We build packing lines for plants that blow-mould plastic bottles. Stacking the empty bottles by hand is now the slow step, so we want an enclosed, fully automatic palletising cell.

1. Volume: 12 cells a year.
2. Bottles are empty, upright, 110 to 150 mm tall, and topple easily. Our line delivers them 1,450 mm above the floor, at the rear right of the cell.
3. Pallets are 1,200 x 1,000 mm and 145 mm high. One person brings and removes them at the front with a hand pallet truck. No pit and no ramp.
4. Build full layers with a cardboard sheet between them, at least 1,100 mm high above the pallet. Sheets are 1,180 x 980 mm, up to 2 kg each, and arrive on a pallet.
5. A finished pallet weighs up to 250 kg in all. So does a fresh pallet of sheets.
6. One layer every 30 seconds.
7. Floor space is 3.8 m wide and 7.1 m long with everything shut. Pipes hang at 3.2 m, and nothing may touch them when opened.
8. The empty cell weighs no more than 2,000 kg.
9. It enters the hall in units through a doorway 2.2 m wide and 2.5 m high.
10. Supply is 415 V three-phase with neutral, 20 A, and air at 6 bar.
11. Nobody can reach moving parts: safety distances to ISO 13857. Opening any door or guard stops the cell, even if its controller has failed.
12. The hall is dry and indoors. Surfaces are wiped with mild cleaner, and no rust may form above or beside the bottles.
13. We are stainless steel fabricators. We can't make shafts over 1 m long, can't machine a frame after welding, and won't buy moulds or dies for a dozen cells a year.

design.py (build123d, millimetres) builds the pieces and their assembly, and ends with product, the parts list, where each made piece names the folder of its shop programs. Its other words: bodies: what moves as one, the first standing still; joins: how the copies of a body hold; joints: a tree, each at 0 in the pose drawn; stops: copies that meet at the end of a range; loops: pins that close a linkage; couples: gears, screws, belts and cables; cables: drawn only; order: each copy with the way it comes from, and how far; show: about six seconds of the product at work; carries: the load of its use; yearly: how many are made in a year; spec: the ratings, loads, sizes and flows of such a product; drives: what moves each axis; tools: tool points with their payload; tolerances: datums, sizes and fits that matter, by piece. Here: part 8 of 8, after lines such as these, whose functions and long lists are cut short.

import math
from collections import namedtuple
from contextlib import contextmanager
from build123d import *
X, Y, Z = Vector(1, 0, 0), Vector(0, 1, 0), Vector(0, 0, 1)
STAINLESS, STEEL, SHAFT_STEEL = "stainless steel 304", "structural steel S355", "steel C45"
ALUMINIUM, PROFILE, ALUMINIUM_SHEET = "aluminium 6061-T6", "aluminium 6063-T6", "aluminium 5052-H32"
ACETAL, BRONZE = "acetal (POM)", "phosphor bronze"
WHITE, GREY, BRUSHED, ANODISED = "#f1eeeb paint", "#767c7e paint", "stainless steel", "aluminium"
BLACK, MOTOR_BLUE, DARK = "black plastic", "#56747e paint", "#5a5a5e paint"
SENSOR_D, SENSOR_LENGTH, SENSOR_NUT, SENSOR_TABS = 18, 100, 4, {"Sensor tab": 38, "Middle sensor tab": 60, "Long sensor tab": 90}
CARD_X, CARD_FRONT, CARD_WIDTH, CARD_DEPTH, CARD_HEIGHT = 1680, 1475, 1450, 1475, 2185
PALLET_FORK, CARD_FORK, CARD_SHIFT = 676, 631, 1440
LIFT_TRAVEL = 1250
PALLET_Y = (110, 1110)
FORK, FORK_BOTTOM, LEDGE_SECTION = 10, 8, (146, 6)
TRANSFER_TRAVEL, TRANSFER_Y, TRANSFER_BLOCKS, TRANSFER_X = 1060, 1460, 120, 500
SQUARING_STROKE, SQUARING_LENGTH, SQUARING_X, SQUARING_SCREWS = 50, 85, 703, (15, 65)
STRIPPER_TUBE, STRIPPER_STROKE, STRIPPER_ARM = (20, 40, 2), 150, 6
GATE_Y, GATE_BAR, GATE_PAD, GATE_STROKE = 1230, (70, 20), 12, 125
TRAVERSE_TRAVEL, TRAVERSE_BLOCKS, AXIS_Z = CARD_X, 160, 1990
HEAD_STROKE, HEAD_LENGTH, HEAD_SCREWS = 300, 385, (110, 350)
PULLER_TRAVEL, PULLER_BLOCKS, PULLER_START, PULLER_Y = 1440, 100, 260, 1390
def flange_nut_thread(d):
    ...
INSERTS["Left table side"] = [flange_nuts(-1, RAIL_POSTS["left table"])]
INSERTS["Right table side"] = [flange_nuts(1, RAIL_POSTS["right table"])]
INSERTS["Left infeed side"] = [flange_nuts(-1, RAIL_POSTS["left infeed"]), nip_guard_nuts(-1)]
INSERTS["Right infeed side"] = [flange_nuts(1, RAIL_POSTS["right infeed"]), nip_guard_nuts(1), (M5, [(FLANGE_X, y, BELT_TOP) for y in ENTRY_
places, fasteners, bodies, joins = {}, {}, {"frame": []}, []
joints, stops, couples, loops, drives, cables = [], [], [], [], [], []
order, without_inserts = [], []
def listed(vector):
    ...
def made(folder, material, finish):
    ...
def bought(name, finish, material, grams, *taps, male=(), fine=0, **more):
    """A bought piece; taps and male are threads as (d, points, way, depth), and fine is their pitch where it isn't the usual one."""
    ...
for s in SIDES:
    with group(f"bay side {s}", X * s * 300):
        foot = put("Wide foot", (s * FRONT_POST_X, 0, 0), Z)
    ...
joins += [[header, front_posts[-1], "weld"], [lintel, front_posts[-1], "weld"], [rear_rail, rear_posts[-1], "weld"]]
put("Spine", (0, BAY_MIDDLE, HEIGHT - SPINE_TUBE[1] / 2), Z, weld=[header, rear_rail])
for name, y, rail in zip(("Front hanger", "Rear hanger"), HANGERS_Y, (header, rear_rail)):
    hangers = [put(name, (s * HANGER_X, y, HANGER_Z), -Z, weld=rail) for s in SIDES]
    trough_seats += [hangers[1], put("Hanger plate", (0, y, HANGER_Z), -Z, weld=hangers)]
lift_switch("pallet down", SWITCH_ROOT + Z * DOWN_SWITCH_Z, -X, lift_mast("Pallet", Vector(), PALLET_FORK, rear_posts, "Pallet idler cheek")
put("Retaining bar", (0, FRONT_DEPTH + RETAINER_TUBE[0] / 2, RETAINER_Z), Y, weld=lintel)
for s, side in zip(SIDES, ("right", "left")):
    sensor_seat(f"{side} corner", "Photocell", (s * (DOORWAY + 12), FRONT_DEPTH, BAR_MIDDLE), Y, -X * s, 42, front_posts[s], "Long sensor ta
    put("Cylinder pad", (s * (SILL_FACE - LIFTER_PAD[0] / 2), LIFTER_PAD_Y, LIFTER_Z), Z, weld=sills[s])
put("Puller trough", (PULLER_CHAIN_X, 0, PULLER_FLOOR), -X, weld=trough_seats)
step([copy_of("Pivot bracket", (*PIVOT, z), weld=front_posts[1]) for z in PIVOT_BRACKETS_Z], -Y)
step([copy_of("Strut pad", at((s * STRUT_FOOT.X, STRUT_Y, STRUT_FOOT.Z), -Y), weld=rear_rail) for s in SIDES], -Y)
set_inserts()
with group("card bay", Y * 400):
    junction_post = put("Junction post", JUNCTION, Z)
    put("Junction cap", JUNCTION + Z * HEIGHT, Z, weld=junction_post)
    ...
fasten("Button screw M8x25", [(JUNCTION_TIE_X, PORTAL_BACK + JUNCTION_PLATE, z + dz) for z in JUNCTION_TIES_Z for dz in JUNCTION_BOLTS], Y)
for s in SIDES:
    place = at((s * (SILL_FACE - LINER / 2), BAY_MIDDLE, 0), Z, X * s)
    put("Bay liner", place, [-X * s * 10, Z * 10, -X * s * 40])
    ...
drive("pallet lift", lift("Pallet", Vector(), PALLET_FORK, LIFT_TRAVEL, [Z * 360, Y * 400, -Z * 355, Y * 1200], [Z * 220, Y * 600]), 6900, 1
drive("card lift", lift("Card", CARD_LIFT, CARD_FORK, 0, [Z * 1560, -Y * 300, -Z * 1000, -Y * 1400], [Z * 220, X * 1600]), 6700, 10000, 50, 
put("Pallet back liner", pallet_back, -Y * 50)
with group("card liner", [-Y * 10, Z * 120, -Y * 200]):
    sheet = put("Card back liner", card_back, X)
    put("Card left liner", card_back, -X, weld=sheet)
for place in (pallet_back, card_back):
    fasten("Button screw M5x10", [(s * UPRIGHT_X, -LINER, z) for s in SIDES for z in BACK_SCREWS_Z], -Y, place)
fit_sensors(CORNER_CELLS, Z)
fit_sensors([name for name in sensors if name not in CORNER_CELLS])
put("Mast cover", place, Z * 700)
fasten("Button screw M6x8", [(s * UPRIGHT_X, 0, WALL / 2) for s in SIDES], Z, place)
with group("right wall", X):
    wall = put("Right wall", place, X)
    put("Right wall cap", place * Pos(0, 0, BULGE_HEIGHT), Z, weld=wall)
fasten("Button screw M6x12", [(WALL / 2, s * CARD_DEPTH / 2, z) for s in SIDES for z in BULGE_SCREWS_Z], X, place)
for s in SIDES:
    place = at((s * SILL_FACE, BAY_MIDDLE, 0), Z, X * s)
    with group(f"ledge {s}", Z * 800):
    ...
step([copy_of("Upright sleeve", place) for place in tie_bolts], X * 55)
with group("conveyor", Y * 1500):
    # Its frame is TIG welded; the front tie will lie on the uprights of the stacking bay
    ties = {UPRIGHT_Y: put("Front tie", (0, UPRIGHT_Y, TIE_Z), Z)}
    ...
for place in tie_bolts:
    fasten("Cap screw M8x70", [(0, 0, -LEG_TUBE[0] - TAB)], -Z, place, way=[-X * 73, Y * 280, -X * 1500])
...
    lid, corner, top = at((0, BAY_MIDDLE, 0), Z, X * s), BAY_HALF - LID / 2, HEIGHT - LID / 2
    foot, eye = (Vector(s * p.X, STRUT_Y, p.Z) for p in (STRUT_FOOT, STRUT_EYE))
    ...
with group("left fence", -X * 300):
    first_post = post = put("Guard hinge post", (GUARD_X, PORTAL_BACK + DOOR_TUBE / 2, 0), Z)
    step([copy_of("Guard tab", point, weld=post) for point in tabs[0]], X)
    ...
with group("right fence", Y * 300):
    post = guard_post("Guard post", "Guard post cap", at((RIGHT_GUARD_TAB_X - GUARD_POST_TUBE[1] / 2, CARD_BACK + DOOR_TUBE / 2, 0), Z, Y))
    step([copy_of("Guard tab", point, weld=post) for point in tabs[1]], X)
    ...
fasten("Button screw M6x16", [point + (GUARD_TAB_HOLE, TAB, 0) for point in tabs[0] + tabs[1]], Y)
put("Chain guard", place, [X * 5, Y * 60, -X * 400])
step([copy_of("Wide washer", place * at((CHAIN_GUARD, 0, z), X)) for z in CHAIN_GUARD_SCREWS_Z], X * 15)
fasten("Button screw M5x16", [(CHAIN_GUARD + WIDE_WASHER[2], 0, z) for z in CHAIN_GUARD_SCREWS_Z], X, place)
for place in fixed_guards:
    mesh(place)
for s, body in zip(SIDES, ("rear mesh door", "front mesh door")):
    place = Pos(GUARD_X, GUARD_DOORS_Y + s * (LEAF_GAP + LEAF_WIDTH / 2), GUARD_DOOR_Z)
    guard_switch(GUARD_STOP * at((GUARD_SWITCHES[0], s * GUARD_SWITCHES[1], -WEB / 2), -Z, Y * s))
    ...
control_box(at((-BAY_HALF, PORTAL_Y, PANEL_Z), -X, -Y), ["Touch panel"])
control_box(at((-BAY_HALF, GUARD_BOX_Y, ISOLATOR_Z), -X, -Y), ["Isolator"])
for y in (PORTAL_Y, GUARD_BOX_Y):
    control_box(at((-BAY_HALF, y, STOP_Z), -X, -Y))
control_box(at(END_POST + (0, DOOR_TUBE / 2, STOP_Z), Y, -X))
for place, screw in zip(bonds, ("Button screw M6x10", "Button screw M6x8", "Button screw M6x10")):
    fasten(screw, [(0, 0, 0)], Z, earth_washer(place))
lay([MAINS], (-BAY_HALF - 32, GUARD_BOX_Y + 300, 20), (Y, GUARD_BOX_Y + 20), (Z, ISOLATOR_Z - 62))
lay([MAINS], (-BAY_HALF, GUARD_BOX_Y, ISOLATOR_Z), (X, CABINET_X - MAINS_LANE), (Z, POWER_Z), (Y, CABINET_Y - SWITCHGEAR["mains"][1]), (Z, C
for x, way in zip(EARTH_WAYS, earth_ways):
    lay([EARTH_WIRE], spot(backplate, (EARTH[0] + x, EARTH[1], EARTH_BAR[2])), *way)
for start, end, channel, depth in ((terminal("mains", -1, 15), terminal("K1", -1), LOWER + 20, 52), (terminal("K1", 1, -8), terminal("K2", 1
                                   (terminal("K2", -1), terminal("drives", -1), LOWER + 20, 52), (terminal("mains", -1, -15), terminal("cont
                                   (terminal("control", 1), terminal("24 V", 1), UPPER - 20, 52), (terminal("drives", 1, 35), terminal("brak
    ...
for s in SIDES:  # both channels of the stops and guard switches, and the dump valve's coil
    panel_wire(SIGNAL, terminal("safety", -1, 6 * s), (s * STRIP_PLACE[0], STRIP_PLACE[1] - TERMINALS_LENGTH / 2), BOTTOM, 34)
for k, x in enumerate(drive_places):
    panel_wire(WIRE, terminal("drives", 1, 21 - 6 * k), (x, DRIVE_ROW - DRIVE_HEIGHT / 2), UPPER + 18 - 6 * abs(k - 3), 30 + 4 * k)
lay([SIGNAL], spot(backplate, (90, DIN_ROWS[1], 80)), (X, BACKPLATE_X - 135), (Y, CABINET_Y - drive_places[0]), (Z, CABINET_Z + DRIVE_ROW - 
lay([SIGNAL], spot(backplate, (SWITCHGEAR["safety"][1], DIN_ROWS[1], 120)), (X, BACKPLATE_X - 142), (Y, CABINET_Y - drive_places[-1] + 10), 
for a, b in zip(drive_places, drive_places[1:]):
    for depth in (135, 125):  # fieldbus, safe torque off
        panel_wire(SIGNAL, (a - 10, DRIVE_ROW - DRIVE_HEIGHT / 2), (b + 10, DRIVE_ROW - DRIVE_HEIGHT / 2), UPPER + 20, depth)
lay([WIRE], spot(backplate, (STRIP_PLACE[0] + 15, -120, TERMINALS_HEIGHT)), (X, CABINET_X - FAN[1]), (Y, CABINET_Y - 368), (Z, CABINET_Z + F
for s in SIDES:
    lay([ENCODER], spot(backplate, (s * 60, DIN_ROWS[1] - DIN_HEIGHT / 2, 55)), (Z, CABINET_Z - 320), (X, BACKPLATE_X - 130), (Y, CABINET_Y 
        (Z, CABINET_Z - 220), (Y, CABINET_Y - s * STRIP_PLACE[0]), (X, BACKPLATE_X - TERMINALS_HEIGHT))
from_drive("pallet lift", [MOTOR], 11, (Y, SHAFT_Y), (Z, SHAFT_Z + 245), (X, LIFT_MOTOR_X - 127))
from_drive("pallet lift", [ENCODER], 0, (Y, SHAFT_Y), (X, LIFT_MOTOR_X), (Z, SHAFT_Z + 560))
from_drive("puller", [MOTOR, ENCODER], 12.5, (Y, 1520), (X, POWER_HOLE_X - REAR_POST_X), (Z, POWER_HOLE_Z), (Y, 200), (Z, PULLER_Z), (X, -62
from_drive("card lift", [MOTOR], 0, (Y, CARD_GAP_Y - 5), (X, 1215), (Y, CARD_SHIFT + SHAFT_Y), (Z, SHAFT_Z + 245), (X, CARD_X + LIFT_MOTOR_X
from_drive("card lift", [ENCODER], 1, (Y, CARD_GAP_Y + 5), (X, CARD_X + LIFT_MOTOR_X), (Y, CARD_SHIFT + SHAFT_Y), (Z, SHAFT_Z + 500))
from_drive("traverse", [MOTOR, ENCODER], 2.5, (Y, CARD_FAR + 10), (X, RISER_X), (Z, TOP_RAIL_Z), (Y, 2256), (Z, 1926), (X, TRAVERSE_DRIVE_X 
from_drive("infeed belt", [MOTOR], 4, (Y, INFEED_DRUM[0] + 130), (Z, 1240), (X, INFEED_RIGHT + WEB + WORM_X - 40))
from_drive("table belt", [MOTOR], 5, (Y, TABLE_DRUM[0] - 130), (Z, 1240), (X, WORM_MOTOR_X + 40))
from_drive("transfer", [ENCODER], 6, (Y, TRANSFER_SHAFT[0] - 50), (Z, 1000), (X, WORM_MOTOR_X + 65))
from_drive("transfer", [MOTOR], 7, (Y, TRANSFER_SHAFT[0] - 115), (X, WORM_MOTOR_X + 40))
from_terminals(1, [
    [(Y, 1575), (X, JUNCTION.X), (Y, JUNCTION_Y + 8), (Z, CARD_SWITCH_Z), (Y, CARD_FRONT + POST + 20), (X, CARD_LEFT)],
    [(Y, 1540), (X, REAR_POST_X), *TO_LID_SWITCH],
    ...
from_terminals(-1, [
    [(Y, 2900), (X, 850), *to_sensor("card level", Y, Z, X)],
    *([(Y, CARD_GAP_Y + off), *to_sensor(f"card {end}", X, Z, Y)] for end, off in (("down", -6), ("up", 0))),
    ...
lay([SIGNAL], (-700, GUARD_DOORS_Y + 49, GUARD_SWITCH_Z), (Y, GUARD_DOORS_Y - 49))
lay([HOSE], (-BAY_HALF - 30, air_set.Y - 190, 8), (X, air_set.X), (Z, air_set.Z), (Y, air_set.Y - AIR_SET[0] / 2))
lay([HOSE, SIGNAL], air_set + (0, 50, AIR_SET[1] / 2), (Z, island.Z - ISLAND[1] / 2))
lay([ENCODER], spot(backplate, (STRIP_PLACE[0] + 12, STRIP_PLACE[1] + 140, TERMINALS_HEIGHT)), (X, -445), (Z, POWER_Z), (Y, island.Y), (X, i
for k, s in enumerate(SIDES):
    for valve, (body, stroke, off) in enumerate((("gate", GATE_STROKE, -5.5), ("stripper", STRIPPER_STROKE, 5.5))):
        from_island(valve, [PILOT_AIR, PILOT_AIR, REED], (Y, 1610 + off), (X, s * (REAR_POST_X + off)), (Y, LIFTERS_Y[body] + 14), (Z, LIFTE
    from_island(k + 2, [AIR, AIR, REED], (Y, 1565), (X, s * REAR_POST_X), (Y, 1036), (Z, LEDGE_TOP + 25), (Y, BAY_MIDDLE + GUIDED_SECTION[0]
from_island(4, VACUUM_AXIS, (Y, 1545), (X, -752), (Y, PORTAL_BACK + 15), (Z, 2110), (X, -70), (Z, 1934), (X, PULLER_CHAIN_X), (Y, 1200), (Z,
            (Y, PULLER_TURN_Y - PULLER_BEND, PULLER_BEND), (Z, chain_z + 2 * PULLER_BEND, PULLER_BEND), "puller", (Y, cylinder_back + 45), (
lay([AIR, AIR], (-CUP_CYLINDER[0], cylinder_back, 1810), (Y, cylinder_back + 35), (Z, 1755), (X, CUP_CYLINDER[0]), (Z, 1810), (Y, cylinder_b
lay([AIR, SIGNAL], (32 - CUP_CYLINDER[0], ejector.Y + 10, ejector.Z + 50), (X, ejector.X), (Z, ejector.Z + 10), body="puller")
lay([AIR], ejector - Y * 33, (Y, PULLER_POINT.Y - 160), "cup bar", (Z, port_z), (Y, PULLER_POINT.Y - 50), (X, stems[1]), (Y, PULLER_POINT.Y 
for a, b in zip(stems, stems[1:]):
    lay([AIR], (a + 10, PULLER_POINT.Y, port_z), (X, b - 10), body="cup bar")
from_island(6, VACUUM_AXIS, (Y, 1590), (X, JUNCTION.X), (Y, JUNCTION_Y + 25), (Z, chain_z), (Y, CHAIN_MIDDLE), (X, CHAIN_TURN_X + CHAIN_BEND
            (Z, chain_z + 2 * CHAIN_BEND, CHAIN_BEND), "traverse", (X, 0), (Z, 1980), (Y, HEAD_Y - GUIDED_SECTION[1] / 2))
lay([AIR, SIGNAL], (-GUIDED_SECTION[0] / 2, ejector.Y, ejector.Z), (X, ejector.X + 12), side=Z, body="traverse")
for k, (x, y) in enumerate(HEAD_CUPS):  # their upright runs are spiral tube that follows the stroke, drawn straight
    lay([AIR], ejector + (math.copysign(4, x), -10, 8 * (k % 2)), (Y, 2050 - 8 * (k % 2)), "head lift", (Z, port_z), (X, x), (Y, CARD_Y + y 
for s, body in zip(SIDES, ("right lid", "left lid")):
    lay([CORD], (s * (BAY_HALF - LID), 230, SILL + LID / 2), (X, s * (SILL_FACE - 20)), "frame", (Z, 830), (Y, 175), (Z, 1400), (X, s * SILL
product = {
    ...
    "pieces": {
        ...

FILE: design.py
        "Edge strip": bought("clip-on edge strip 7 x 12 with steel core, for 3 sheet, cut to 295", BLACK, "PVC", 24),
        "Air panel": made("air_panel", STAINLESS, BRUSHED),
        "Valve island": bought("valve island 24 V, eight 5/2 valves with regulators and throttles, 16 inputs, fieldbus", ANODISED, ALUMINIUM, 2400),
        "Air set": bought("air set G1/2, 6 bar: lockable valve, filter-regulator, soft-start dump valve 24 V, pressure switch", ANODISED, ALUMINIUM, 1900),
        "Touch panel": bought("7 inch touch panel 24 V in a housing, with start, stop and reset keys", "#c9cbc8 plastic", "ABS", 1300),
        "Stop box": bought("emergency stop station, two contacts, 24 V", "#e8c21a plastic", "PC", 180),
        "Stop button": bought("emergency stop station, two contacts, 24 V", "#c4161c plastic", "PC", 30),
        "Isolator": bought("enclosed lockable main switch, 4 poles, 415 V 25 A", "#c9cbc8 plastic", "PC", 380),
        "Sensor tab": made("sensor_tab", STAINLESS, BRUSHED),
        "Middle sensor tab": made("middle_sensor_tab", STAINLESS, BRUSHED),
        "Long sensor tab": made("long_sensor_tab", STAINLESS, BRUSHED),
        "Proximity switch": bought("inductive sensor M18 x 1, 24 V, range 12 on all metals", BRUSHED, STAINLESS, 90, male=[(SENSOR_D, [(0, 0, 0)], -Z, SENSOR_LENGTH)]),
        "Photocell": bought("diffuse photocell M18 x 1, 24 V, range set from 50 to 600", BRUSHED, STAINLESS, 90, male=[(SENSOR_D, [(0, 0, 0)], -Z, SENSOR_LENGTH)]),
        "Sensor nut": bought("thin nut M18 x 1", BRUSHED, STAINLESS, 8, (SENSOR_D, [(0, 0, 0)], Z, SENSOR_NUT)),
        "Door hinge stile": made("door_hinge_stile", STAINLESS, WHITE),
        "Door latch stile": made("door_latch_stile", STAINLESS, WHITE),
        "Door rail": made("door_rail", STAINLESS, WHITE),
        "Door slot stile": made("door_slot_stile", STAINLESS, WHITE),
        "Door skin": made("door_skin", STAINLESS, WHITE),
        "Slot pane": made("slot_pane", "PC", "clear"),
        "Pivot arm": made("pivot_arm", STAINLESS, WHITE),
        "Pivot bracket": made("pivot_bracket", STAINLESS, WHITE),
        "Pivot bush": made("pivot_bush", BRONZE, "bronze"),
        "Pivot screw": bought("shoulder screw ISO 7379 16 x 16, M12, yellow zinc", "brass", "alloy steel 42CrMo4", 75, male=[(12, [(0, 0, 0)], -Z, 18)]),
        "Upper pivot screw": bought("shoulder screw ISO 7379 16 x 25, M12, yellow zinc", "brass", "alloy steel 42CrMo4", 89, male=[(12, [(0, 0, 0)], -Z, 18)]),
        "Handle plate": made("handle_plate", STAINLESS, WHITE),
        "Door handle": made("door_handle", STAINLESS, WHITE),
        "Card latch stile": made("card_latch_stile", STAINLESS, WHITE),
        "Target packer": made("target_packer", ALUMINIUM, ANODISED),
        "Card hinge stile": made("card_hinge_stile", STAINLESS, WHITE),
        "Card window rail": made("card_window_rail", STAINLESS, WHITE),

        "Card door rail": made("card_door_rail", STAINLESS, WHITE),
        "Card slot stile": made("card_slot_stile", STAINLESS, WHITE),
        "Card door skin": made("card_door_skin", STAINLESS, WHITE),
        "Hinge strap": made("hinge_strap", STAINLESS, WHITE),
        "Strap packer": made("strap_packer", ALUMINIUM, WHITE),
        "Continuous hinge leaf": bought("stainless continuous hinge 1140 x 40 x 2", BRUSHED, STAINLESS, 900),
        "Continuous hinge flap": bought("stainless continuous hinge 1140 x 40 x 2", BRUSHED, STAINLESS, 800),
        "Door window": made("door_window", "PC", "clear"),
        "Side window": made("side_window", "PC", "clear"),
        "Rear window": made("rear_window", "PC", "clear"),
        "Window clip": bought("panel clip 60 for 6 mm glazing", BLACK, "PA6-GF30", 35),
        "Lid clip": bought("panel clip 28 for 6 mm glazing", BLACK, "PA6-GF30", 17),
        "Lid hinge rail": made("lid_hinge_rail", STAINLESS, WHITE),
        "Lid front bar": made("lid_front_bar", STAINLESS, WHITE),
        "Lid rear bar": made("lid_rear_bar", STAINLESS, WHITE),
        "Lid upright": made("lid_upright", STAINLESS, WHITE),
        "Lid sill rail": made("lid_sill_rail", STAINLESS, WHITE),
        "Lid pane": made("lid_pane", "PC", "clear"),
        "Bridge handle": bought("bridge handle 150, orange", "#e08a2e plastic", "PA6-GF30", 110),
        "Hinge leaf": bought("nylon hinge 60 x 70 with stainless pin", BLACK, "PA6-GF30", 35),
        "Hinge flap": bought("nylon hinge 60 x 70 with stainless pin", BLACK, "PA6-GF30", 20),
        "Strut pad": made("strut_pad", STAINLESS, WHITE),
        "Strut lug": made("strut_lug", STAINLESS, WHITE),
        "Strut screw": bought("shoulder screw ISO 7379 8 x 20, M6, 12.9, zinc flake coated", "zinc steel", "alloy steel 42CrMo4", 14, male=[(6, [(0, 0, 0)], -Z, 9)]),
        "Gas strut": bought("gas strut 8/18 with stainless rod, 600 N, damped at both ends", "black paint", "steel C45", 230),
        "Gas strut rod": bought("gas strut 8/18 with stainless rod, 600 N, damped at both ends", BRUSHED, STAINLESS, 130),
        "Guard hinge post": made("guard_hinge_post", STAINLESS, WHITE),
        "Guard middle post": made("guard_middle_post", STAINLESS, WHITE),
        "Guard post": made("guard_post", STAINLESS, WHITE),
        "Guard end post": made("guard_end_post", STAINLESS, WHITE),
        "Guard post cap": made("guard_post_cap", STAINLESS, WHITE),
        "End post cap": made("end_post_cap", STAINLESS, WHITE),
        "Guard top rail": made("guard_top_rail", STAINLESS, WHITE),
        "Guard tab": made("guard_tab", STAINLESS, WHITE),
        "Fence infill": made("fence_infill", STAINLESS, WHITE),
        "Chain guard": made("chain_guard", "PC", "clear"),
        "Guard door stop": made("guard_door_stop", STAINLESS, WHITE),
        "Swing stop": made("swing_stop", STAINLESS, WHITE),
        "Guard stile": made("guard_stile", STAINLESS, WHITE),
        "Guard hinge stile": made("guard_hinge_stile", STAINLESS, WHITE),
        "Guard latch stile": made("guard_latch_stile", STAINLESS, WHITE),
        "Rear mesh door rail": made("rear_mesh_door_rail", STAINLESS, WHITE),
        "Front mesh door rail": made("front_mesh_door_rail", STAINLESS, WHITE),
        "Guard rail": made("guard_rail", STAINLESS, WHITE),
        "Guard middle rail": made("guard_middle_rail", STAINLESS, WHITE),
        "Rail stop": made("rail_stop", SHAFT_STEEL, "zinc steel"),
        "Mesh panel": bought("wire mesh panel, 40 openings, 3 wire, with edging and clips, black", "black paint", "mild steel S235", 2800),
        "Rear mesh panel": bought("wire mesh panel, 40 openings, 3 wire, with edging and clips, black, 1240 x 580", "black paint", "mild steel S235", 2900),
        "Flange nut M10": bought("hexagon flange nut M10, DIN 6923", BRUSHED, STAINLESS, 11, flange_nut_thread(10)),
        "Flange nut M14": bought("hexagon flange nut M14, DIN 6923", BRUSHED, STAINLESS, 30, flange_nut_thread(14)),
        "Flange nut M16": bought("hexagon flange nut M16, DIN 6923", BRUSHED, STAINLESS, 45, flange_nut_thread(16)),
        "Wide washer": bought("large washer 5.3 x 15 x 1.2, ISO 7093", BRUSHED, STAINLESS, 1.5),
        "Earth washer": bought("serrated lock washer DIN 6798 A 6.4", BRUSHED, "stainless spring steel 301", 0.4),
        **fasteners,
    },
    "bodies": bodies,
    "joins": joins,
    "joints": joints,
    "stops": stops,
    "loops": loops,
    "couples": couples,
    "drives": drives,
    "tools": [
        {"on": "Head frame-1", "at": listed(HEAD_POINT), "payload_kg": 2},
        {"on": "Cup bar-1", "at": listed(PULLER_POINT), "payload_kg": 2},
        {"on": "Fork ledge-1", "at": [0, sum(PALLET_Y) / 2, LIFT_TRAVEL + FORK_BOTTOM + LEDGE_SECTION[1]], "payload_kg": 250},
        {"on": "Fork ledge-3", "at": [CARD_X, CARD_Y, FORK_BOTTOM + LEDGE_SECTION[1]], "payload_kg": 250},
    ],
    # Rails
    #   415 V, three phases, neutral and earth, 20 A: supply, isolator, main breaker (5 x 2.5 mm2).
    #   Earth: its core passes the breaker by to the earth bar; cabinet, cover, bays, conveyor and left fence each have a 4 mm2 bond and a screw of their own.
    #   415 V drive rail, 16 A: main breaker, contactors K1 and K2 in series, drive breaker, seven drives and the three brake rectifiers
    #     (servo drives and rectifiers from one phase and neutral).
    #   240 V control rail, 6 A: control breaker, then the power supply.
    #   24 V, 10 A: power supply, then PLC, safety relay and both terminal strips; from these, each on a 2 A fuse: sensors, guard switches, valve island, touch panel and fan.
    # Motors, each on a screened 1.5 mm2 cable (16 A) with two cores for the brake, and a cable of its own for the encoder
    #   pallet lift, 3.5 A, 5.3 A peak: lift inverter, brake relay 1.    card lift, 1.1 A, 1.7 A peak: inverter, brake relay 2.
    #   transfer, 1.6 A, 2.4 A peak: inverter, brake relay 3.             table belt and infeed belt, 1.1 A: an inverter each.
    #   traverse and puller, 2.8 A, 8.4 A peak: a servo drive each.       The PLC reaches all drives and the valve island by fieldbus.
    # PLC inputs, each on a 5 mm cable
    #   front strip: stack top, pallet down and up, plate out, left and right belt full, the layer's two front corners, touch panel.
    #   rear strip: card level, card down and up, head over belts and over pile, queue, plate back.
    #   valve island: the reed switches of every cylinder and the two vacuum switches, cabled beside their tubes; the pressure switch.
    # Stop circuit: five emergency stops and six guard switches, two channels each, reach the safety relay by a cable of its own from each strip.
    #   Without the PLC it drops K1 and K2, which cuts the drives and the brakes' supply; opens the brakes' DC side, so that their springs shut them at once;
    #   takes the drives' safe torque off; and lets go the dump valve and the doors' magnets. The reset key is on the touch panel.
    "cables": cables,
    "order": order,
    "show": [
        {"move": {"gate": GATE_STROKE, "right bar": SQUARING_STROKE, "left bar": SQUARING_STROKE, "traverse": TRAVERSE_TRAVEL, "card lift": LIFT_TRAVEL,
                  "puller": PULLER_START + PULLER_TRAVEL - PULLER_Y}, "seconds": 1.3},
        {"move": {"transfer": TRANSFER_TRAVEL, "infeed belt": 270, "table belt": 270, "head lift": HEAD_STROKE, "cup bar": 20}, "seconds": 1.2},
        {"move": {"right bar": 0, "left bar": 0, "head lift": 0, "puller": PULLER_START - PULLER_Y, "card": CARD_SHIFT}, "seconds": 1.2},
        {"move": {"gate": 0, "stripper": STRIPPER_STROKE, "cup bar": 0, "pallet lift": -160}, "seconds": 0.6},
        {"move": {"infeed belt": 1200, "table belt": 1200, "traverse": 0, "transfer": 0, "puller": 0, "pallet lift": -LIFT_TRAVEL}, "seconds": 1.7},
        {"move": {"gate": GATE_STROKE, "stripper": 0}, "seconds": 0.5},
    ],
    "tolerances": {
        "Transfer rail": {"datums": [[0, 8, 0], [0, 10, 2], [TRANSFER_SCREWS[0], 0, 5]], "features": [{"at": [x, 0, 5], "position": 1.4} for x in TRANSFER_SCREWS]},
    },
    "carries": [{"on": ["Fork ledge-1", "Fork ledge-2"], "newtons": 2450}, {"on": ["Fork ledge-3", "Fork ledge-4"], "newtons": 2450}],
    "spec": {"grams": 1720000, "volts": 415, "watts": 4200},
}
